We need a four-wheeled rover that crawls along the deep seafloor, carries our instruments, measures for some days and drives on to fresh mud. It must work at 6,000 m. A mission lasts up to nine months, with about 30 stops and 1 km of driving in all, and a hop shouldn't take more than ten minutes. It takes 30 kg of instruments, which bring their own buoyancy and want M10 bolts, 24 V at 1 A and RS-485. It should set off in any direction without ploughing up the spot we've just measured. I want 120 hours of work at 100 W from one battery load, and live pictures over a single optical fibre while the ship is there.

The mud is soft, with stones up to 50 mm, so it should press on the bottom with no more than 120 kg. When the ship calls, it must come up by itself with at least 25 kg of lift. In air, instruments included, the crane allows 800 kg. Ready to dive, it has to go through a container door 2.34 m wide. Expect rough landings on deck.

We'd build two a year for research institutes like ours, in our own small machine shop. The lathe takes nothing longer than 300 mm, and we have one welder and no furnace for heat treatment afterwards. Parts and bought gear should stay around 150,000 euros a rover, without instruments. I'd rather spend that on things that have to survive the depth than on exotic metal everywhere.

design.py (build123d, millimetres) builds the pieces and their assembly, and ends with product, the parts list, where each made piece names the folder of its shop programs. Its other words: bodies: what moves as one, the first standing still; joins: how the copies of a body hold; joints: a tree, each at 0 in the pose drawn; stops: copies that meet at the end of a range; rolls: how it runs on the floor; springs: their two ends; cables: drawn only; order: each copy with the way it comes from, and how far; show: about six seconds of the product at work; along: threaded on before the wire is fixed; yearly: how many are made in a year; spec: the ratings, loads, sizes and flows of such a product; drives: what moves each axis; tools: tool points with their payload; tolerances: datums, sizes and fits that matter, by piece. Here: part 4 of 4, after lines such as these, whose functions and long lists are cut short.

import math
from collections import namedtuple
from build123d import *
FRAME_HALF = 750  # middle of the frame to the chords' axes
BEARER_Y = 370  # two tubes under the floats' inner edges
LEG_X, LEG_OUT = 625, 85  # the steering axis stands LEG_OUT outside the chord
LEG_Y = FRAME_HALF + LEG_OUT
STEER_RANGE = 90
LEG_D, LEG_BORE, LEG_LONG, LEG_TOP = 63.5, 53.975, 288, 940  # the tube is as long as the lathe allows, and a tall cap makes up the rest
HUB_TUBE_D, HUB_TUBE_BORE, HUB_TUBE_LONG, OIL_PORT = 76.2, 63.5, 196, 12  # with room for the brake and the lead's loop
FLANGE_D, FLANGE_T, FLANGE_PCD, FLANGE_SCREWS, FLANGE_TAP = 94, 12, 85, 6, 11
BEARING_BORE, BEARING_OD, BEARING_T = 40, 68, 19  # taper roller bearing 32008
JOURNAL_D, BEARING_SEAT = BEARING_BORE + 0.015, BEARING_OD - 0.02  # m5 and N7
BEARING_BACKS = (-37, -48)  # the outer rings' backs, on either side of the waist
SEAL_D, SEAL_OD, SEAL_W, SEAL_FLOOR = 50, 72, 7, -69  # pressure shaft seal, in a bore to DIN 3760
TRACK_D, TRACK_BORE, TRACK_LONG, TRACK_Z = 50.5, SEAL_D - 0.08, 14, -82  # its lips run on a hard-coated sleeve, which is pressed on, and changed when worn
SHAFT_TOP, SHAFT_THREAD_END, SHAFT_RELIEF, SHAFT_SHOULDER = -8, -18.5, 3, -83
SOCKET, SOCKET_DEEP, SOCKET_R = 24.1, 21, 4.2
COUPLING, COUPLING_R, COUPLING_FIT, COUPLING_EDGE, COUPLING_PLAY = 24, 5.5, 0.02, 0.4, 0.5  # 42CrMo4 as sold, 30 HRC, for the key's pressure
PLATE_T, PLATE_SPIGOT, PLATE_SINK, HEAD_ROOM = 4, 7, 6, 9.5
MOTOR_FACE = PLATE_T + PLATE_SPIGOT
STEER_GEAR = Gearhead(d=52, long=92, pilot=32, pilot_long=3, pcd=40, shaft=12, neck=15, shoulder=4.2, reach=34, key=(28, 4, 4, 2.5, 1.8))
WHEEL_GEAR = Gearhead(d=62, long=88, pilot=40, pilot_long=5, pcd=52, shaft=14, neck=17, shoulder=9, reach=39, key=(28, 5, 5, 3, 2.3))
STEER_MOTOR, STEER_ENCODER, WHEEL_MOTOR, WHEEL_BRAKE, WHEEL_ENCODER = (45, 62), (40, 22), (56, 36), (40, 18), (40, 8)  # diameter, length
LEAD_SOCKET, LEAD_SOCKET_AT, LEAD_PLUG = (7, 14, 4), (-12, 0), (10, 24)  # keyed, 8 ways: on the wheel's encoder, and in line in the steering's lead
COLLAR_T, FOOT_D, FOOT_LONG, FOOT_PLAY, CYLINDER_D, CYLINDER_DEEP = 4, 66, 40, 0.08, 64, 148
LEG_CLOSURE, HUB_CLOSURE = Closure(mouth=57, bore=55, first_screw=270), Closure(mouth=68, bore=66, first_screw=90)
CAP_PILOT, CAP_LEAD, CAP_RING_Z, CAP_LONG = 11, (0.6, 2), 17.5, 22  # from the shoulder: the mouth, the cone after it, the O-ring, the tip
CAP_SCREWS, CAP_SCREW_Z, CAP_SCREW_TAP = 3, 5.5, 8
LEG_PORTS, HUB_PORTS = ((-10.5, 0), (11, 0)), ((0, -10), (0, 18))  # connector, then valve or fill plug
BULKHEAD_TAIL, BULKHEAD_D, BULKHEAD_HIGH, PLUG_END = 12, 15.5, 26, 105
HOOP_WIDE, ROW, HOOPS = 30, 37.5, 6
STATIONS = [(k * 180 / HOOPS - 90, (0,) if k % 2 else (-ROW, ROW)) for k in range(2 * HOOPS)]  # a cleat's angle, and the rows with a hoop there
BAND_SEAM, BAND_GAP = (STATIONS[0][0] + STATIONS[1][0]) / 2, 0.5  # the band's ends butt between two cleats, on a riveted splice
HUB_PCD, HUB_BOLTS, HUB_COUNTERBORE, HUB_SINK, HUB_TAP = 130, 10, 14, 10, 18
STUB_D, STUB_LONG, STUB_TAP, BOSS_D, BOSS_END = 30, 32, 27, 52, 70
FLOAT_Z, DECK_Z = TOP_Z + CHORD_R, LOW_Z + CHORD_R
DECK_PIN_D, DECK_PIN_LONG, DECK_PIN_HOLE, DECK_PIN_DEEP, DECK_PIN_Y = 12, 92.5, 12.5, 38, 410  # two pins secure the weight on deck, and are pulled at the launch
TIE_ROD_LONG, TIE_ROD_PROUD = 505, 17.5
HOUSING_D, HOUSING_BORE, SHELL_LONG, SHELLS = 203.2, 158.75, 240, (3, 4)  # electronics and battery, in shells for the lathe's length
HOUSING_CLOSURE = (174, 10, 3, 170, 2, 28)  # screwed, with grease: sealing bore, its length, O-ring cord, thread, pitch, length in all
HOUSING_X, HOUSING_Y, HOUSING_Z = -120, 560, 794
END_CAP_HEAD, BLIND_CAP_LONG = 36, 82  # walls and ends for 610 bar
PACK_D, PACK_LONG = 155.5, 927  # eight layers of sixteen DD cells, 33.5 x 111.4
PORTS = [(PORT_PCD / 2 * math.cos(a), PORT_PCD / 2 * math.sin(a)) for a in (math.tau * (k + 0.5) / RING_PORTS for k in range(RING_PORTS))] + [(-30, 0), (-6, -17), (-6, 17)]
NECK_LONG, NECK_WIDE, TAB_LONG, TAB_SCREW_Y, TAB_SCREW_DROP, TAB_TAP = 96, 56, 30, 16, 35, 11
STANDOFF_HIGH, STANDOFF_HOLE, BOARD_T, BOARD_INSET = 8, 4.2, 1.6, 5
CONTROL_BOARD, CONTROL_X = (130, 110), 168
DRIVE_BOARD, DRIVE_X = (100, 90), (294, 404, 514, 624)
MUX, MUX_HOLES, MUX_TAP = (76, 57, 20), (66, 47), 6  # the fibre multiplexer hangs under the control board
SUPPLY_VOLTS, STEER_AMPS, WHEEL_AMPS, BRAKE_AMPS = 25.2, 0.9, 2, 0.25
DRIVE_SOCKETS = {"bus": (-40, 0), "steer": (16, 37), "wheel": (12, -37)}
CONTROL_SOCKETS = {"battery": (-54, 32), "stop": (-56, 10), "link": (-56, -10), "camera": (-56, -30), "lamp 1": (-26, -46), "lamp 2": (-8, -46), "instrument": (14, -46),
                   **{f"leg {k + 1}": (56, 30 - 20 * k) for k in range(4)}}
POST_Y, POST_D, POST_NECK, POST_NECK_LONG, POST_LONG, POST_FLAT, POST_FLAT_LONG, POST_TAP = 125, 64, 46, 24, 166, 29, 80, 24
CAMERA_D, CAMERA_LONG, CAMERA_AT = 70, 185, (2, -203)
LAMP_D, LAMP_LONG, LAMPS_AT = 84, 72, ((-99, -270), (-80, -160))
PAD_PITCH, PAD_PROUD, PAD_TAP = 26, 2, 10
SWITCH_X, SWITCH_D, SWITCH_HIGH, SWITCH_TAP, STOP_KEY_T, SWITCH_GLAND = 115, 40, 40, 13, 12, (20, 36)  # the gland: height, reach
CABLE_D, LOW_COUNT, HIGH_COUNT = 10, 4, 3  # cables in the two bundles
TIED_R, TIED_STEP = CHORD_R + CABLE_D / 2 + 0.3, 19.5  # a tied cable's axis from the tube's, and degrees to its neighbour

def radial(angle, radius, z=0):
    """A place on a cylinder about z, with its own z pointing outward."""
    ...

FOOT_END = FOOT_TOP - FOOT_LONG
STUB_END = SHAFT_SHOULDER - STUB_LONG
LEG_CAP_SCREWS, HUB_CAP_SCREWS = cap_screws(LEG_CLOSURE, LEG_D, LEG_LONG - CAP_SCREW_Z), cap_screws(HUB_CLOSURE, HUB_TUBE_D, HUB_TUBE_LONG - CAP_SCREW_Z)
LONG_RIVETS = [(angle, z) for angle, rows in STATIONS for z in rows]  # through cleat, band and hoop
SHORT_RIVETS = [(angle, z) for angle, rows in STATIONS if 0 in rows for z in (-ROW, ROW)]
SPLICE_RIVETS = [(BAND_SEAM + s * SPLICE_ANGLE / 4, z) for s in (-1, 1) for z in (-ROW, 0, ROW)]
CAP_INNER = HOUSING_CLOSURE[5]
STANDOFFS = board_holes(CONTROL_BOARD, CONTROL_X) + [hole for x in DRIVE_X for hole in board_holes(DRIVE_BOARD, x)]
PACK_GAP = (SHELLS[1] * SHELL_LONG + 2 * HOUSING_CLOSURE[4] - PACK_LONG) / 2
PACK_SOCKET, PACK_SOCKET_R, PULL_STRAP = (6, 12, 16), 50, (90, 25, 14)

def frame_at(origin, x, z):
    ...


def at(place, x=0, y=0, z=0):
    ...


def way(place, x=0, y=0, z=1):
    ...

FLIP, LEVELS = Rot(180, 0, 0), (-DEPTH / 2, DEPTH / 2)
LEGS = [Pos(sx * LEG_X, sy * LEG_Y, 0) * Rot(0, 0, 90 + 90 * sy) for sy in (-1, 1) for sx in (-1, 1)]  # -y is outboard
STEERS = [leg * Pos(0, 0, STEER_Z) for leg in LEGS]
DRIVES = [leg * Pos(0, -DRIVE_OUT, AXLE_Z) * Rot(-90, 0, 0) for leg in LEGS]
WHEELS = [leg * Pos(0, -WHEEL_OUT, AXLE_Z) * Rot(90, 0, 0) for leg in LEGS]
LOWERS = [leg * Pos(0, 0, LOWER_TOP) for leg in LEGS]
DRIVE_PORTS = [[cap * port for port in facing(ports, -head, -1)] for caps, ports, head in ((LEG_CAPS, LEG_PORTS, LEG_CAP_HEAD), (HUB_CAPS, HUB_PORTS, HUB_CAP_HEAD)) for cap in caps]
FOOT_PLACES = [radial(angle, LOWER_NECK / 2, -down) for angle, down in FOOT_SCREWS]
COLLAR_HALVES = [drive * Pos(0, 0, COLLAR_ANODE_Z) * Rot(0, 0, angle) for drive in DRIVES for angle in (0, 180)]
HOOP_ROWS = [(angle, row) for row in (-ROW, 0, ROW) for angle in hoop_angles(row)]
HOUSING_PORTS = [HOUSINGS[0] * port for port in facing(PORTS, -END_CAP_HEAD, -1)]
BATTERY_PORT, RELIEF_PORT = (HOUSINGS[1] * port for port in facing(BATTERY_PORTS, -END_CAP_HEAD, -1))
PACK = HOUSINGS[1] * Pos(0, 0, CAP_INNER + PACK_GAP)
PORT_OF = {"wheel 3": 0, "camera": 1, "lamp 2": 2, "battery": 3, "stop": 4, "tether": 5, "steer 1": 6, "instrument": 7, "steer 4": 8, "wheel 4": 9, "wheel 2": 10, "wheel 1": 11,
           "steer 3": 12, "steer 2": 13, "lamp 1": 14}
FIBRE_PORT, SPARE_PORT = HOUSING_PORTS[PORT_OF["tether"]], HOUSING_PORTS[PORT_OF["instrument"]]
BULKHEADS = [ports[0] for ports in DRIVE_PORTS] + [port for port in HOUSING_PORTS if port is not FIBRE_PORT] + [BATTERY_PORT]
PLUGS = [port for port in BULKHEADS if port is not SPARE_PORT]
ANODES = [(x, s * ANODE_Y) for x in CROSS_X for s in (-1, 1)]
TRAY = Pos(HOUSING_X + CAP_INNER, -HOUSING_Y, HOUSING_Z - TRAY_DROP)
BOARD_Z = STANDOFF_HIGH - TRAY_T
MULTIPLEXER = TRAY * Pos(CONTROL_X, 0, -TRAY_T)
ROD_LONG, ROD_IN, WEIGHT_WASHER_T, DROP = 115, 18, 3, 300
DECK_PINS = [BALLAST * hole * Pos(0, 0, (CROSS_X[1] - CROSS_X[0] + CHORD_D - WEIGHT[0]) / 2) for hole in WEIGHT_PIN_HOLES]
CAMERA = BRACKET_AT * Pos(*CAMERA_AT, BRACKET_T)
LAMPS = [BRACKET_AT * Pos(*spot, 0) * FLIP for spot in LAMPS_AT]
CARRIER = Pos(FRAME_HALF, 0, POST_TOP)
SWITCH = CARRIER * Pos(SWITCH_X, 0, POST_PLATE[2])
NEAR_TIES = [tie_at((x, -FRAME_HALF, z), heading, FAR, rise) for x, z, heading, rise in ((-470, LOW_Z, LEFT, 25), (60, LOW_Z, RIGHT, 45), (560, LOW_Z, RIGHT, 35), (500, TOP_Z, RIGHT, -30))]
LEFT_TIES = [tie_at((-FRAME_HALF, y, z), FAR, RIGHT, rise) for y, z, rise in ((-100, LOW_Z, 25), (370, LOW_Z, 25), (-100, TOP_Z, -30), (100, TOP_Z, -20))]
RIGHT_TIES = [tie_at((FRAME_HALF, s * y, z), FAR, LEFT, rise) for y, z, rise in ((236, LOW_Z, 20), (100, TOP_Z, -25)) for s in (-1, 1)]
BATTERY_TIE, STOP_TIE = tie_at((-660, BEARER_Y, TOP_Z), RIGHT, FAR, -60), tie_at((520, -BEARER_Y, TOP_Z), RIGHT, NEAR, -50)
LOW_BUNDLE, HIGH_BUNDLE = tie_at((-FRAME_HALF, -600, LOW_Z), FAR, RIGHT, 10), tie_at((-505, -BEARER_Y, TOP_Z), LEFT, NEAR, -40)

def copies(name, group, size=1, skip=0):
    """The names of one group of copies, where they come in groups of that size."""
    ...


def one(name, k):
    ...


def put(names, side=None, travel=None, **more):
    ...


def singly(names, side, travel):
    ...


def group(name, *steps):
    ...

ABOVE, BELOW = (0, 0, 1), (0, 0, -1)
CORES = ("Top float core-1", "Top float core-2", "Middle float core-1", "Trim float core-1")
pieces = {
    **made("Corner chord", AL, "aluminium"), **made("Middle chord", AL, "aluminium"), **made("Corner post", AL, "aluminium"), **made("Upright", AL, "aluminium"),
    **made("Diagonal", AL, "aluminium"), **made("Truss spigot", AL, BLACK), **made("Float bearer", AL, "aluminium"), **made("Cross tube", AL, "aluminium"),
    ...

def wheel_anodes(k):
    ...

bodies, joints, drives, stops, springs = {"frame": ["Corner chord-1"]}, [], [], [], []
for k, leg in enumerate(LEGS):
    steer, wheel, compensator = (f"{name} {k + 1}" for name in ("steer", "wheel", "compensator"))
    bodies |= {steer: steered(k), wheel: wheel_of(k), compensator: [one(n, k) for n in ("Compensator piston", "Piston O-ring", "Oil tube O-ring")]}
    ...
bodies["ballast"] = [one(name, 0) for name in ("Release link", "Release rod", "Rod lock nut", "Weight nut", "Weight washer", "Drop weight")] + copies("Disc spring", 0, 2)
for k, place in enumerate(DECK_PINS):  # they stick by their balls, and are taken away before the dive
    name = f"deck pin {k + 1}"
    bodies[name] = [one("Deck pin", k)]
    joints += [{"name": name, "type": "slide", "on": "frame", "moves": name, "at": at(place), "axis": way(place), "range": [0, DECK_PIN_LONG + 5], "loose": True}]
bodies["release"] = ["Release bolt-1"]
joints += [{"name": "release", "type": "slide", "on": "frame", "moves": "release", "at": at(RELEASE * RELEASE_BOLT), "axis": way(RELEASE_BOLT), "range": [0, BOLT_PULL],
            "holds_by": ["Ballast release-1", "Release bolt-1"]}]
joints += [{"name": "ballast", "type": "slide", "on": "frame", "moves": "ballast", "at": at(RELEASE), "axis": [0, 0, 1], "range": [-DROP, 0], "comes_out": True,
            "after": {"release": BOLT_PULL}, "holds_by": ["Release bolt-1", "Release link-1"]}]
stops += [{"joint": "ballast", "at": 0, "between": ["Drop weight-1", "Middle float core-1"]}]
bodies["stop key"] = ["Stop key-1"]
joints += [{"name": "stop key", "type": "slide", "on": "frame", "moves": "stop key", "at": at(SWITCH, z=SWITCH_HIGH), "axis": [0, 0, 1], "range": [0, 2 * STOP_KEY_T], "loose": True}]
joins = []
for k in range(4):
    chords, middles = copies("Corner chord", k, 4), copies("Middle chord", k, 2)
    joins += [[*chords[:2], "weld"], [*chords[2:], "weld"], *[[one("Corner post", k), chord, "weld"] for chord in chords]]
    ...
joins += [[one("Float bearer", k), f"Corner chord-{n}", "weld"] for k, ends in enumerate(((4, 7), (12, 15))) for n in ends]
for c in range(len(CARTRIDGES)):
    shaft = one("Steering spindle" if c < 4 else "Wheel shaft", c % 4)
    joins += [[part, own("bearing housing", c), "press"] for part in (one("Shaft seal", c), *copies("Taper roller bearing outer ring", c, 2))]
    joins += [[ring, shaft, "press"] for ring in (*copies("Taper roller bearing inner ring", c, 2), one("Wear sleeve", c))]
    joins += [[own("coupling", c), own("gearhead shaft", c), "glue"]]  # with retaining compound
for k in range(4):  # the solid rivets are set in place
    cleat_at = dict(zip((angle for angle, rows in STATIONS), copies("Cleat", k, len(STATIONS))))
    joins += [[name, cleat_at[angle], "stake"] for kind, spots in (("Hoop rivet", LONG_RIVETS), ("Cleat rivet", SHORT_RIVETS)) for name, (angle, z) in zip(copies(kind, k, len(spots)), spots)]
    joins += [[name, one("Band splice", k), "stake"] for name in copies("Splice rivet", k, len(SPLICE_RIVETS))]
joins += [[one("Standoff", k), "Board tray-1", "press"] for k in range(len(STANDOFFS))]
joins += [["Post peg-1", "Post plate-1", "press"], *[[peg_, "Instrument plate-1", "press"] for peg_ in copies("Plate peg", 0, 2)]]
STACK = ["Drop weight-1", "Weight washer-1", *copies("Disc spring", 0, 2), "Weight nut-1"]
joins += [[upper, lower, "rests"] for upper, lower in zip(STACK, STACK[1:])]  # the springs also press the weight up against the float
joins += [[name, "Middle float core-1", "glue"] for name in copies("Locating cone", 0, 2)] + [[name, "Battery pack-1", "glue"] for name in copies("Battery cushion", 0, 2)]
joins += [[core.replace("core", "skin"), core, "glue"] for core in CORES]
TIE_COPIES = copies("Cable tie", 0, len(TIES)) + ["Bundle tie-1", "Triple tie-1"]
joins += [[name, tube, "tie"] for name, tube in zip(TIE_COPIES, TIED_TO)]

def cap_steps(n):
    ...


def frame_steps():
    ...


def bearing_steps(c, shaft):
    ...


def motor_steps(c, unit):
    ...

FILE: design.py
def leg_steps(k):
    """Each lead is plugged in before its cap goes on. Before the fill plug goes in, the leg is evacuated and filled with silicone oil, which is not drawn."""
    inboard, outboard = way(LEGS[k], 0, 1, 0), way(LEGS[k], 0, -1, 0)
    name = lambda what: f"{what} {k + 1}"
    screwed = lambda c, place, seats: [put(screw, way(place * seat), 20) for screw, seat in zip(copies("Cap screw, thread lock", c, CAP_SCREWS), seats)]
    steering = group(name("steering drive"), *bearing_steps(k, one("Steering spindle", k)), put(one("Oil tube", k), BELOW, 40),
                     *motor_steps(k, [one(f"Steering {n}", k) for n in ("gearhead", "motor", "encoder", "gearhead shaft")]),
                     put(one("Leg housing", k), ABOVE, 190), put(copies("Flange screw, thread lock", k, FLANGE_SCREWS), ABOVE, 30))
    hub = group(name("hub drive"), *bearing_steps(k + 4, one("Wheel shaft", k)), *motor_steps(k + 4, [one(f"Wheel {n}", k) for n in ("gearhead", "motor", "brake", "encoder", "gearhead shaft")]))
    piston_group = group(name("piston"), put(one("Compensator piston", k)), put(one("Piston O-ring", k), BELOW, 15), put(one("Oil tube O-ring", k), BELOW, 15))
    top = group(name("leg cap"), put(one("Leg cap", k)), put(one("Leg cap O-ring", k), BELOW, 25), put(one("Bulkhead connector", k), ABOVE, 20), put(one("Bleed valve", k), ABOVE, 20),
                put(one("Steering lead plug", k), BELOW, 20))
    end = group(name("end cap"), put(one("Hub end cap", k)), put(one("Hub end cap O-ring", k), outboard, 25), put(one("Bulkhead connector", k + 4), inboard, 20))
    leg = group(name("leg"), put(one("Hub tube", k)), put(one("Lower leg", k), ABOVE, 40), hub, put("@" + hub["group"], outboard, 175),
                *singly(copies("Flange screw, thread lock", k + 4, FLANGE_SCREWS), inboard, 26), end, put("@" + end["group"], inboard, 30),
                *screwed(k + 4, DRIVES[k], HUB_CAP_SCREWS), *[put(one(what, n), way(COLLAR_HALVES[n], 0, 1, 0), 45) for what in ("Collar anode", "Collar screw") for n in (2 * k, 2 * k + 1)],
                piston_group, put("@" + piston_group["group"], ABOVE, 100), put(one("Compensator spring", k), ABOVE, 90), steering, put("@" + steering["group"], ABOVE, 165),
                *[put(screw, way(LOWERS[k] * seat), 20) for screw, seat in zip(copies("Foot screw, thread lock", k, 4), FOOT_PLACES)],
                put(one("Lower leg clamp", k), ABOVE, 280), put(one("Upper leg clamp", k), ABOVE, 70), top, put("@" + top["group"], ABOVE, 105), *screwed(k, STEERS[k], LEG_CAP_SCREWS),
                put(one("Fill plug seal", k), inboard, 10), put(one("Fill plug", k), inboard, 15))
    return [leg, put("@" + leg["group"], outboard, 60), put(copies("Pinch screw", k, 4), way(LEGS[k], -1, 0, 0), 55), *cap_steps(2 * k), *cap_steps(2 * k + 1)]


def wheel_steps(k):
    out, inward = way(WHEELS[k]), way(WHEELS[k], z=-1)
    hoops, screws, discs = copies("Spring hoop", k, len(HOOP_ROWS)), copies("Hoop screw, thread lock", k, len(HOOP_ROWS)), copies("Stop disc", k, 2)
    spoke = lambda angle: way(WHEELS[k] * radial(angle, 0))
    steps = [put(one("Middle ring", k)), put(hoops[HOOPS:2 * HOOPS], out, 40), put(discs[0], inward, 20), put(discs[1], out, 20), put(one("Inner ring", k), inward, 20),
             put(one("Hub disc", k), out, 20), put(copies("Hub bolt, thread lock", k, HUB_BOLTS), out, 95), put(hoops[:HOOPS], inward, 35), put(hoops[2 * HOOPS:], out, 35)]
    steps[2:2] = [put(screws[n], spoke(HOOP_ROWS[n][0]), 20) for n in range(HOOPS, 2 * HOOPS)]
    steps += [put(screws[n], spoke(angle), 20) for n, (angle, row) in enumerate(HOOP_ROWS) if row]
    band = group(f"band {k + 1}", put(one("Tread band", k)), put(one("Band splice", k), spoke(BAND_SEAM + 180), 15),
                 *[put(rivet_, spoke(angle), 15) for rivet_, (angle, z) in zip(copies("Splice rivet", k, len(SPLICE_RIVETS)), SPLICE_RIVETS)])
    steps += [band, put("@" + band["group"], out, 115), put(copies("Cleat", k, len(STATIONS)), out, 115), *[put(names, inward, 40) for names in wheel_anodes(k)]]
    rivets = list(zip(copies("Hoop rivet", k, len(LONG_RIVETS)) + copies("Cleat rivet", k, len(SHORT_RIVETS)), LONG_RIVETS + SHORT_RIVETS))
    steps += [put([name for name, spot in rivets if spot[0] == angle], spoke(angle), 15) for angle, rows in STATIONS]
    return [put(one("Wheel key", k), way(WHEELS[k], 1, 0, 0), 15), group(f"spring wheel {k + 1}", *steps), put(f"@spring wheel {k + 1}", out, 160),
            put(one("Hub cap", k), out, 25), put(one("Hub cap screw, thread lock", k), out, 50)]


def housing_steps(h, cap, first, last=()):
    """What goes in before the shells, and what goes in after them."""
    right, count, before = (1, 0, 0), SHELLS[h], sum(SHELLS[:h])
    rings = copies("Housing O-ring", 0, count + 1, before + h)
    steps = [put(cap), put(rings[0], right, 30), *first]
    for n, shell_ in enumerate(copies("Housing shell", 0, count, before)):
        steps += [put(shell_, right, (count - n) * SHELL_LONG + 50), put(rings[n + 1], right, (count - n - 1) * SHELL_LONG + 50)]
    return [group(f"housing {h + 1}", *steps, *last, put(one("Blind cap", h), right, 40), put(one("Eye bolt", h), right, 20), put(one("Anode", len(ANODES) + h), right, 10),
                  put(one("Anode screw", h), right, 40)), put(f"@housing {h + 1}", ABOVE, 260)]


def carrier_steps():
    plate = group("instrument plate", put("Instrument plate-1"), put(copies("Plate peg", 0, 2), ABOVE, 10), put(["Stop switch-1", "Stop key-1"], ABOVE, 10), put(copies("Switch screw, thread lock", 0, 2), BELOW, 25))
    return [*[put(strap_, path=[[0, -s * POST_Y, 0], [0, 0, 70], [130, 0, 0]]) for s, strap_ in zip((-1, 1), copies("Chord strap", 0, 2, 5))], plate, put("@instrument plate", BELOW, 90),
            put(copies("Plate bolt", 0, 4), ABOVE, 32), put(copies("Nut M10", 0, 4, 21), BELOW, 30)]


def payload_steps():
    left, right, near, far = (-1, 0, 0), (1, 0, 0), (0, -1, 0), (0, 1, 0)
    tray = group("tray", put("Board tray-1"), put(copies("Standoff", 0, len(STANDOFFS)), BELOW, 15), put("Fibre multiplexer-1", BELOW, 15), put(copies("Multiplexer screw", 0, 4), ABOVE, 15),
                 put(["Control board-1", *copies("Drive board", 0, 4)], ABOVE, 20), put(copies("Board screw", 0, len(STANDOFFS)), ABOVE, 15))
    pack = group("pack", put("Battery pack-1"), put("Battery cushion-1", left, 30), put("Battery cushion-2", right, 30))
    camera = group("camera head", put("Camera bracket-1"), put(copies("Lamp", 0, 2), far, 20), put(copies("Pad screw, thread lock", 0, 4, 2), near, 20), put("Camera-1", near, 20),
                   put(copies("Pad screw, thread lock", 0, 2), far, 20))
    release = group("release", put(["Ballast release-1", "Release link-1", "Release bolt-1"]), put("Release rod-1", BELOW, 30), put("Rod lock nut-1", BELOW, ROD_LONG))
    floats = [group(f"float {n + 1}", put(core), put(core.replace("core", "skin"), ABOVE, 240)) for n, core in enumerate(CORES)]
    floats[2]["steps"] += [put(copies("Locating cone", 0, 2), BELOW, 35)]
    return [*carrier_steps(), put(copies("Saddle", 0, 4), ABOVE, 80),
            *housing_steps(0, "Connector cap-1", [put([*copies("Bulkhead connector", 0, len(PORTS) - 1, len(DRIVE_PORTS)), "Fibre bulkhead-1"], left, 20), tray, put("@tray", right, 20),
                                                  put(copies("Tray screw", 0, 2), right, 15)]),
            *housing_steps(1, "Battery cap-1", [put([one("Bulkhead connector", len(BULKHEADS) - 1), "Relief valve-1", "Eye bolt-3"], left, 20)], [pack, put("@pack", right, PACK_LONG + 80)]),
            put(copies("Housing strap", 0, 4), ABOVE, 200), put(copies("Saddle bolt", 0, 8), ABOVE, 125), put(copies("Nut M8", 0, 8), BELOW, 25),
            floats[2], put("@float 3", ABOVE, 260), release, put("@release", ABOVE, 330), put(copies("Release screw, nylon patch", 0, 3), ABOVE, 30),
            floats[3], put("@float 4", ABOVE, 200), put(copies("Float washer", 0, 4, 12), ABOVE, 10), put(copies("Float tie rod", 0, 4), ABOVE, TIE_ROD_LONG),
            put(copies("Nut M10", 0, 4, 16), ABOVE, 30), put(copies("Nut M10", 0, 4, 12), BELOW, 30), put("Drop weight-1", BELOW, 100),
            *singly(STACK[1:], BELOW, 40), *[put(one("Deck pin", k), way(place), DECK_PIN_LONG + 5) for k, place in enumerate(DECK_PINS)],
            put("Chord strap-5", path=[[0, -POST_Y, 0], [0, 0, 70], [-130, 0, 0]]), group("post foot", put("Post plate-1"), put("Post peg-1", ABOVE, 10)), put("@post foot", BELOW, 20),
            put(copies("Post bolt, thread lock", 1), ABOVE, 32), put("Nut M10-21", BELOW, 30),
            put("Camera post-1", BELOW, 20), put(copies("Post bolt, thread lock", 0), ABOVE, 32), camera, put("@camera head", BELOW, 100), put(copies("Bracket screw, thread lock", 0, 2), far, 25),
            *[put([one("Cable plug", n), one("Locking sleeve", n)], path=[way(place, z=PLUG_END), [0, 0, 400]] if n >= len(DRIVE_PORTS) else [way(place, z=25)]) for n, place in enumerate(PLUGS)],
            *[put([f"{kind} plug-1", f"{kind} plug sleeve-1"], path=[[-PLUG_END, 0, 0], [0, 0, 400]]) for kind in ("Dummy", "Fibre")],
            put(TIE_COPIES, in_place="tied"), floats[0], put("@float 1", ABOVE, 50), floats[1], put("@float 2", ABOVE, 50), *[put(copies("Chord strap", n, 2), path=[[0, 0, -55], [0, s * 150, 0]]) for n, s in enumerate((-1, 1))],
            put(copies("Float washer", 0, 12), ABOVE, 10), put(copies("Strap bolt", 0, 8) + copies("Bearer bolt", 0, 4), ABOVE, 245),
            *[put(copies("Nut M10", n, 4), path=[[0, 0, -60], [0, s * 200, 0]]) for n, s in enumerate((-1, 1))], *singly(copies("Nut M10", 2, 4), BELOW, 42)]


order = [*frame_steps(), *[step for k in range(4) for step in leg_steps(k)], *payload_steps(), *[step for k in range(4) for step in wheel_steps(k)]]


# ---------------------------------------------------------------- cables
def cable(d, start, between, end, finish="black rubber", on="frame"):
    """start and end are (body, place, z): the cable leaves and enters along that place's z. Between them it passes points, and places in ties, along their z.
    A loop that hangs free is given by points on the frame, where it lies with the wheels straight."""
    points = [at(start[1], z=start[2]), *[at(spot) if isinstance(spot, Location) else spot for spot in between], at(end[1], z=end[2])]
    smooth = [list((Vector(b) - Vector(a)).normalized().add((Vector(c) - Vector(b)).normalized()).normalized()) for a, b, c in zip(points, points[1:], points[2:])]
    ways = [way(start[1]), *[way(spot) if isinstance(spot, Location) else w for spot, w in zip(between, smooth)], way(end[1], z=-1)]
    return {"d": d, "finish": finish, "through": [[body, list(p), w] for body, p, w in zip([start[0], *[on] * len(between), end[0]], points, ways)]}


def tied(tie, k=0):
    """In a tie alone, or as cable k of a bundle."""
    count = LOW_COUNT if tie is LOW_BUNDLE else HIGH_COUNT if tie is HIGH_BUNDLE else 1
    return tie * Rot(0, 0, (k - (count - 1) / 2) * TIED_STEP) * Pos(TIED_R, 0, 0)


def passing(place, *spots):
    """Each spot is a point of that place, and the way that a cable runs there."""
    return [place * Plane(point, z_dir=heading).location for point, heading in spots]


def coiled(place, radii, heights, start, steps, step=45):
    """Spots on a coil about the place's z, which begins at the angle start; radii and heights are its first and last."""
    along = lambda ends, k: ends[0] + (ends[1] - ends[0]) * k / steps
    spots = [(along(radii, k), math.radians(start + k * step), along(heights, k)) for k in range(steps + 1)]
    rise = (heights[1] - heights[0]) / math.radians(steps * step)
    return passing(place, *[((r * math.cos(a), r * math.sin(a), z), (-r * math.sin(a), r * math.cos(a), rise)) for r, a, z in spots])


def from_housing(what):
    return "frame", HOUSING_PORTS[PORT_OF[what]], PLUG_END


def gland_of(unit, d, long):
    return "frame", unit * Pos(0, 0, d / 2 + PAD_PROUD) * Rot(0, 90, 0), long / 2 + 18


def socket_of(board_x, spot):
    return "frame", TRAY * Pos(board_x + spot[0], spot[1], BOARD_Z + BOARD_T), 10


def inner_lead(what, socket, lane):
    """From a bulkhead connector's tail, through the cap and along a lane over the boards."""
    port, x = HOUSING_PORTS[PORT_OF[what]] * FLIP, at(socket[1])[0]
    through = END_CAP_HEAD + CAP_INNER
    last = round(x - TRAY.position.X - 50)
    over = [at(TRAY, x_, *lane) for x_ in (NECK_LONG - 20, *range(last, NECK_LONG + 10, -60)[::-1])]
    side = [at(TRAY, 40, math.copysign(52, at(port)[1] + HOUSING_Y), -10)] * (at(port)[2] < HOUSING_Z - 30)
    return cable(4, ("frame", port, BULKHEAD_TAIL), [port * Pos(0, 0, through), *side, *over], socket, "grey plastic")


def steering_lead(k):
    """Through its plug, and a coil of slack, so that the plug is joined outside the tube."""
    x, motor_top = LEG_PORTS[0][0], MOTOR_FACE + STEER_GEAR.long + STEER_MOTOR[1] + STEER_ENCODER[1]
    plug_end = PLATE_T + LEG_LONG - CAP_LONG - LEAD_PLUG[1] / 2
    between = [*passing(STEERS[k], ((x, 0, plug_end), BELOW)), *coiled(STEERS[k], (20, 20), (plug_end - 24, motor_top + 24), 270, 12)]
    return cable(4, ("frame", DRIVE_PORTS[k][0] * FLIP, BULKHEAD_TAIL), between, ("frame", STEERS[k] * Pos(-13, 10, 0), motor_top), "grey plastic")


def wheel_lead(k, body):
    """One loop behind the encoder, so that it is plugged in with the cap held off."""
    socket_top = MOTOR_FACE + WHEEL_GEAR.long + WHEEL_MOTOR[1] + WHEEL_BRAKE[1] + WHEEL_ENCODER[1] + LEAD_SOCKET[2]
    y, z = -HUB_PORTS[0][1], socket_top + 12
    loop = passing(DRIVES[k], ((0, y, z + 12), BELOW), ((12, y, z), (1, 0, 0)), ((24, y - 12, z), (0, -1, 0)), ((0, -24, z), (-1, 0, 0)), ((LEAD_SOCKET_AT[0], -12, z), (0, 1, 0)))
    return cable(4, (body, DRIVE_PORTS[k + 4][0] * FLIP, BULKHEAD_TAIL), loop, (body, DRIVES[k] * Pos(*LEAD_SOCKET_AT, 0), socket_top), "grey plastic", body)


def multiplexer_end(y):
    return "frame", MULTIPLEXER * Pos(0, y, -MUX[2] / 2) * Rot(0, -90, 0), MUX[0] / 2


STEER_WAYS = [[(-340, -545, 862), (-420, -425, 884), tied(HIGH_BUNDLE, 2), (-585, -420, 920), (-618, -440, 1010), (-626, -490, 1130), (-630, -630, 1160), (-636, -780, 1138)],
              [(-322, -610, 820), (-305, -680, 846), (-220, -702, 850), (40, -692, 846), (300, -690, 836), (420, -715, 868), tied(NEAR_TIES[3]), (555, -690, 896), (556, -612, 970),
               (546, -606, 1080), (576, -720, 1176)],
              [(-420, -540, 822), (-620, -490, 820), (-706, -370, 840), tied(LEFT_TIES[2]), tied(LEFT_TIES[3]), (-682, 240, 915), (-622, 370, 962), (-610, 546, 1040), (-612, 745, 1122)],
              [(-312, -674, 810), (-234, -714, 808), (60, -706, 790), (320, -696, 790), (530, -694, 815), (615, -648, 885), (650, -560, 912), (685, -460, 872), (704, -360, 838),
               tied(RIGHT_TIES[2]), (714, 0, 866), tied(RIGHT_TIES[3]), (708, 220, 908), (672, 362, 962), (655, 546, 1042), (640, 745, 1122)]]
HUB_WAYS = [[(-335, -612, 722), (-395, -695, 684), tied(NEAR_TIES[0]), (-575, -692, 648), (-632, -570, 646), (-640, -431, 632), (-640, -337, 526), (-640, -121, 386), (-640, -25, 300),
             (-640, -80, 212), (-635, -290, 186), (-628, -480, 240)],
            [(-317, -660, 742), (-234, -720, 735), (-93, -722, 726), tied(NEAR_TIES[1]), (250, -716, 694), (437, -720, 722), tied(NEAR_TIES[2]), (622, -690, 668), (640, -617, 622),
             (640, -475, 515), (640, -175, 394), (640, -68, 300), (640, -174, 223), (635, -410, 220)],
            [(-420, -590, 740), (-570, -668, 718), (-678, -676, 690), tied(LOW_BUNDLE, 0), (-714, -350, 680), tied(LEFT_TIES[0]), (-710, 125, 690), tied(LEFT_TIES[1]), (-698, 455, 628), (-686, 442, 535),
             (-640, 380, 436), (-578, 245, 335), (-563, 208, 255), (-600, 325, 207), (-626, 480, 240)],
            [(-312, -674, 776), (-234, -716, 772), (60, -704, 752), (300, -690, 762), (500, -692, 756), (570, -644, 696), (606, -540, 668), (700, -390, 682), tied(RIGHT_TIES[0]),
             (708, -125, 668), (708, 125, 668), tied(RIGHT_TIES[1]), (702, 330, 652), (660, 380, 600), (640, 215, 495), (640, 56, 380), (640, 153, 275), (635, 400, 230)]]
APEX = (134, 0, 2030)
SLING_FEET = [((-565, 20 - BEARER_Y), "#2c6b24"), ((-565, BEARER_Y - 20), "#2c6b24"), ((FRAME_HALF, 0), "#a9a21c")]

# Supply. The battery pack gives 25.2 V, 16 A at most (0.9 A a cell), through the battery cable, four contacts a pole, to the control board's main fuse of 20 A.
#   At 100 W and 2 C it gives nine tenths of its 13.6 kWh.
#   wake-up clock on the control board, under 0.01 W: while the rover sleeps, it switches off all else
#   drive rail 25.2 V, 3.2 A a leg at most: leg switch (off when the stop key is pulled or the watchdog runs out), leg fuse, bus lead with CAN, drive board
#   logic rails 5 V and 3.3 V, 0.3 A: a converter on each board; the drive board's also feeds its two encoders
#   steering motor k and its encoder: bridge S of drive board k, 0.9 A peak, steering cable k, 7 contacts (three phases, 5 V, ground, clock, data)
#   wheel motor k, its encoder and its brake: bridge W of drive board k, 2 A peak, and its brake output, 0.25 A, hub cable k, 8 contacts; the brakes close when the drive rail is off
#   stop switch: a dry reed contact in the leg switches' gate line, stop cable
#   lamps 25.2 V, 0.8 A each: low-side switches of the control board, a cable each
#   instrument port 25.2 V, 1 A, with RS-485: high-side switch of the control board; a dummy plug closes it
#   camera 25.2 V, 0.2 A, and fibre multiplexer, 0.15 A: a high-side switch of the control board, off while the rover sleeps, and a fuse each; the video and the controller's serial line go up the tether's fibre
# The ballast release has its own cells, transducer and timer, and no cable. There are no fans. The tether runs on to the ship; it is drawn as far as the slings
cables = []
for k in range(4):
    steer, wheel = f"steer {k + 1}", f"wheel {k + 1}"
    top, end = DRIVE_PORTS[k][0], DRIVE_PORTS[k + 4][0]
    cables += [cable(CABLE_D, from_housing(steer), STEER_WAYS[k], ("frame", top, PLUG_END)), cable(CABLE_D, from_housing(wheel), HUB_WAYS[k], (steer, end, PLUG_END)),
               steering_lead(k), wheel_lead(k, steer),
               inner_lead(steer, socket_of(DRIVE_X[k], DRIVE_SOCKETS["steer"]), (30 + 6 * (k % 2), 46 + 5 * k)),
               inner_lead(wheel, socket_of(DRIVE_X[k], DRIVE_SOCKETS["wheel"]), (-30 - 6 * (k % 2), 46 + 5 * k))]
    bus, feed = socket_of(DRIVE_X[k], DRIVE_SOCKETS["bus"]), socket_of(CONTROL_X, CONTROL_SOCKETS[f"leg {k + 1}"])
    cables += [cable(4, feed, [[(a + b) / 2 + lift for a, b, lift in zip(at(feed[1]), at(bus[1]), (0, 0, 34 + 6 * k))]], bus, "grey plastic")]
cables += [inner_lead(what, socket_of(CONTROL_X, CONTROL_SOCKETS[what]), (0.9 * CONTROL_SOCKETS[what][1], 34 + 5 * (k % 3)))
           for k, what in enumerate(("battery", "stop", "camera", "lamp 1", "lamp 2", "instrument"))]
cables += [
    cable(2, ("frame", FIBRE_PORT * FLIP, BULKHEAD_TAIL), [FIBRE_PORT * FLIP * Pos(0, 0, END_CAP_HEAD + CAP_INNER), at(TRAY, 42, 40, 46), at(TRAY, 66, 46, 6), at(TRAY, 96, 24, -12)],
          multiplexer_end(14), "yellow plastic"),
    cable(4, multiplexer_end(-14), [at(TRAY, 104, -22, -14), at(TRAY, 80, -42, -6), at(TRAY, 74, -42, 16), at(TRAY, 92, -22, 36)], socket_of(CONTROL_X, CONTROL_SOCKETS["link"]), "grey plastic"),
    cable(CABLE_D, from_housing("battery"), [(-340, -470, 822), (-420, -398, 852), tied(HIGH_BUNDLE, 0), (-570, -335, 836), (-590, 0, 760), (-670, 240, 790), (-712, 330, 845), tied(BATTERY_TIE),
                                             (-605, 435, 845), (-585, 520, 808)], ("frame", BATTERY_PORT, PLUG_END)),
    cable(4, ("frame", BATTERY_PORT * FLIP, BULKHEAD_TAIL),  # a metre of lead lies coiled, so that the pack comes right out before it is unplugged
          [*passing(PACK, ((0, 0, -PACK_GAP), ABOVE), ((0, -12, 12 - PACK_GAP), (0, -1, 0)), ((12, -24, 12 - PACK_GAP), (1, 0, 0))),
           *coiled(PACK, (29, PACK_SOCKET_R - 1), (12 - PACK_GAP,) * 2, 0, 31)],
          ("frame", PACK * Pos(PACK_SOCKET_R, 0, 12 - PACK_GAP) * Rot(90, 0, 0), 0), "red plastic"),
    cable(CABLE_D, from_housing("camera"), [(-420, -552, 730), (-570, -645, 674), (-672, -668, 648), tied(LOW_BUNDLE, 3), (-665, -515, 630), (-605, -400, 606), (-562, -170, 530),
                                            (-520, 10, 445), (-505, 85, 420)], gland_of(CAMERA, CAMERA_D, CAMERA_LONG)),
    cable(CABLE_D, from_housing("lamp 1"), [(-420, -575, 772), (-570, -660, 704), (-674, -674, 676), tied(LOW_BUNDLE, 1), (-680, -470, 660), (-620, -360, 598),
                                            (-587, -200, 497), (-600, -30, 366), (-612, 90, 319), (-650, 180, 342)], gland_of(LAMPS[0], LAMP_D, LAMP_LONG)),
    cable(CABLE_D, from_housing("lamp 2"), [(-420, -540, 752), (-570, -650, 690), (-672, -672, 662), tied(LOW_BUNDLE, 2), (-690, -490, 640), (-662, -380, 604), (-660, -200, 490),
                                            (-658, -50, 360), (-622, 70, 175), (-644, 200, 122), (-704, 330, 139), (-736, 392, 232), (-722, 385, 335), (-668, 310, 435), (-652, 235, 458)], gland_of(LAMPS[1], LAMP_D, LAMP_LONG)),
    cable(CABLE_D, from_housing("stop"), [(-302, -488, 846), (-302, -445, 852), (-250, -420, 856), (-93, -415, 850), (200, -412, 846), (400, -402, 860), tied(STOP_TIE), (610, -392, 845),
                                          (685, -368, 775), (722, -300, 742), (765, -250, 728), (835, -195, 690), (863, -115, 655)],
          ("frame", SWITCH * radial(-90, 0, SWITCH_GLAND[0]), SWITCH_GLAND[1])),
    cable(CABLE_D, from_housing("tether"), [(-340, -515, 856), (-420, -412, 868), tied(HIGH_BUNDLE, 1), (-595, -378, 852), (-618, -315, 872), (-604, -250, 960), (-575, -205, 1060),
                                            (-507, -150, 1143), (-419, -130, 1158), (-355, -155, 1128), (-295, -182, 1140), (-240, -188, 1215)], ("frame", frame_at((250, -22, 1790), (0, 1, 0), (-0.65, 0, -0.76)), 0)),
    *[{"d": 34, "finish": f"{colour} fabric", "through": [["frame", list(end), list((Vector(APEX) - Vector(*foot, FLOAT_Z)).normalized())] for end in ((*foot, FLOAT_Z), APEX)]}
      for foot, colour in SLING_FEET],
]

TOE = math.degrees(math.atan2(LEG_X, LEG_Y))  # all four axles then point at the middle


def steering(*angles):
    return {f"steer {k + 1}": angle for k, angle in enumerate(angles)}


def fit(across, z, size, ra=0.8, **more):
    """A toleranced face that far across, at height z on the +x side; with a negative across, on the -x side."""
    return {"at": [across / 2, 0, z], "size": size, "ra": ra, **more}


def square_fit(across, z):
    """The four toleranced flats of a square, at height z."""
    return [{"at": [x * across / 2, y * across / 2, z], "place": 0.02} for x, y in ((1, 0), (0, 1), (-1, 0), (0, -1))]


def toleranced(names, *features, **more):
    return {name: {"general": "ISO 2768-mK", **more, "features": list(features)} for name in names}


SHAFT_FITS = [fit(JOURNAL_D, BEARING_BACKS[1], "js5", 0.4), fit(SEAL_D, TRACK_Z + TRACK_LONG / 2, "h8"), *square_fit(SOCKET, SHAFT_TOP - SOCKET_DEEP / 2)]
HULL_BORE = fit(HOUSING_CLOSURE[0], HOUSING_CLOSURE[1] / 2, "H7")

product = {
    "name": "Four-wheeled underwater seafloor crawler rover",
    "yearly": 2,
    "pieces": pieces, "bodies": bodies, "joins": joins, "joints": joints, "drives": drives, "stops": stops, "springs": springs, "cables": cables, "order": order,
    "rolls": {"along": [1, 0, 0], "wheels": [[f"wheel {k + 1}", *copies("Cleat", k, len(STATIONS))] for k in range(4)]},
    "tools": [{"on": "Instrument plate-1", "at": at(CARRIER), "payload_kg": 30}],
    "show": [{"move": {"roll": 900}, "seconds": 1.6}, {"light": True, "seconds": 0.4}, {"move": steering(-TOE, TOE, TOE, -TOE), "seconds": 0.8},
             {"move": steering(*[STEER_RANGE] * 4), "seconds": 1}, {"move": steering(0, 0, 0, 0), "seconds": 0.8}, {"move": {"roll": 1800}, "seconds": 1.6}],
    "tolerances": {
        **toleranced(("Steering bearing housing", "Wheel bearing housing"), *[fit(BEARING_SEAT, z, "JS7", position=0.04) for z in (BEARING_BACKS[0] + 5, BEARING_BACKS[1] - 5)],
                     fit(SEAL_OD, SEAL_FLOOR - SEAL_W / 2, "H8", 1.6), datums=[[FLANGE_D / 2 - 2, 0, 0], [BEARING_SEAT / 2, 0, BEARING_BACKS[0] + 5]]),
        **toleranced(["Steering spindle"], *SHAFT_FITS, fit(FOOT_D - FOOT_PLAY, FOOT_END + 8, "h8", 1.6)), **toleranced(["Wheel shaft"], *SHAFT_FITS, fit(-STUB_D + 0.03, STUB_END + 8, "h7", 1.6)),
        **toleranced(("Steering coupling", "Wheel coupling"), *square_fit(COUPLING, 10)), **toleranced(["Hub disc"], fit(-STUB_D, BOSS_END - 10, "H7", 1.6)),
        **toleranced(("Steering motor plate", "Wheel motor plate"), *[fit(BEARING_OD - 0.1, z, "h8", 1.6) for z in (-1, PLATE_T + 1)]),
        **toleranced(["Lower leg"], fit(FOOT_D, -FOOT_LONG + 8, "H8", 1.6), fit(CYLINDER_D, 20 - CYLINDER_DEEP, "H9")),
        **{name: entry for tube, cap, closure, long in (("Leg housing", "Leg cap", LEG_CLOSURE, LEG_LONG), ("Hub tube", "Hub end cap", HUB_CLOSURE, HUB_TUBE_LONG))
           for name, entry in (toleranced([tube], fit(BEARING_OD, PLATE_SPIGOT / 2, "H8"), fit(closure.mouth, long - 2, "H9", 1.6), fit(closure.bore, long - CAP_RING_Z, "H8"))
                               | toleranced([cap], fit(closure.mouth - 0.2, 2, "h9", 1.6), fit(closure.bore - 0.08, CAP_LONG - 2, "h8", 1.6))).items()},
        **toleranced(["Housing shell"], HULL_BORE, fit(HOUSING_CLOSURE[0] - 0.08, SHELL_LONG + 1.5, "h7", 1.6)), **toleranced(["Blind cap"], HULL_BORE),
        **toleranced(("Connector cap", "Battery cap"), fit(HOUSING_CLOSURE[0] - 0.08, 1.5, "h7", 1.6))},
    "spec": {"grams": 697000, "volts": SUPPLY_VOLTS, "watts": 100, "run_hours": 120, "ip": 68, "depth_m": 6000},
}
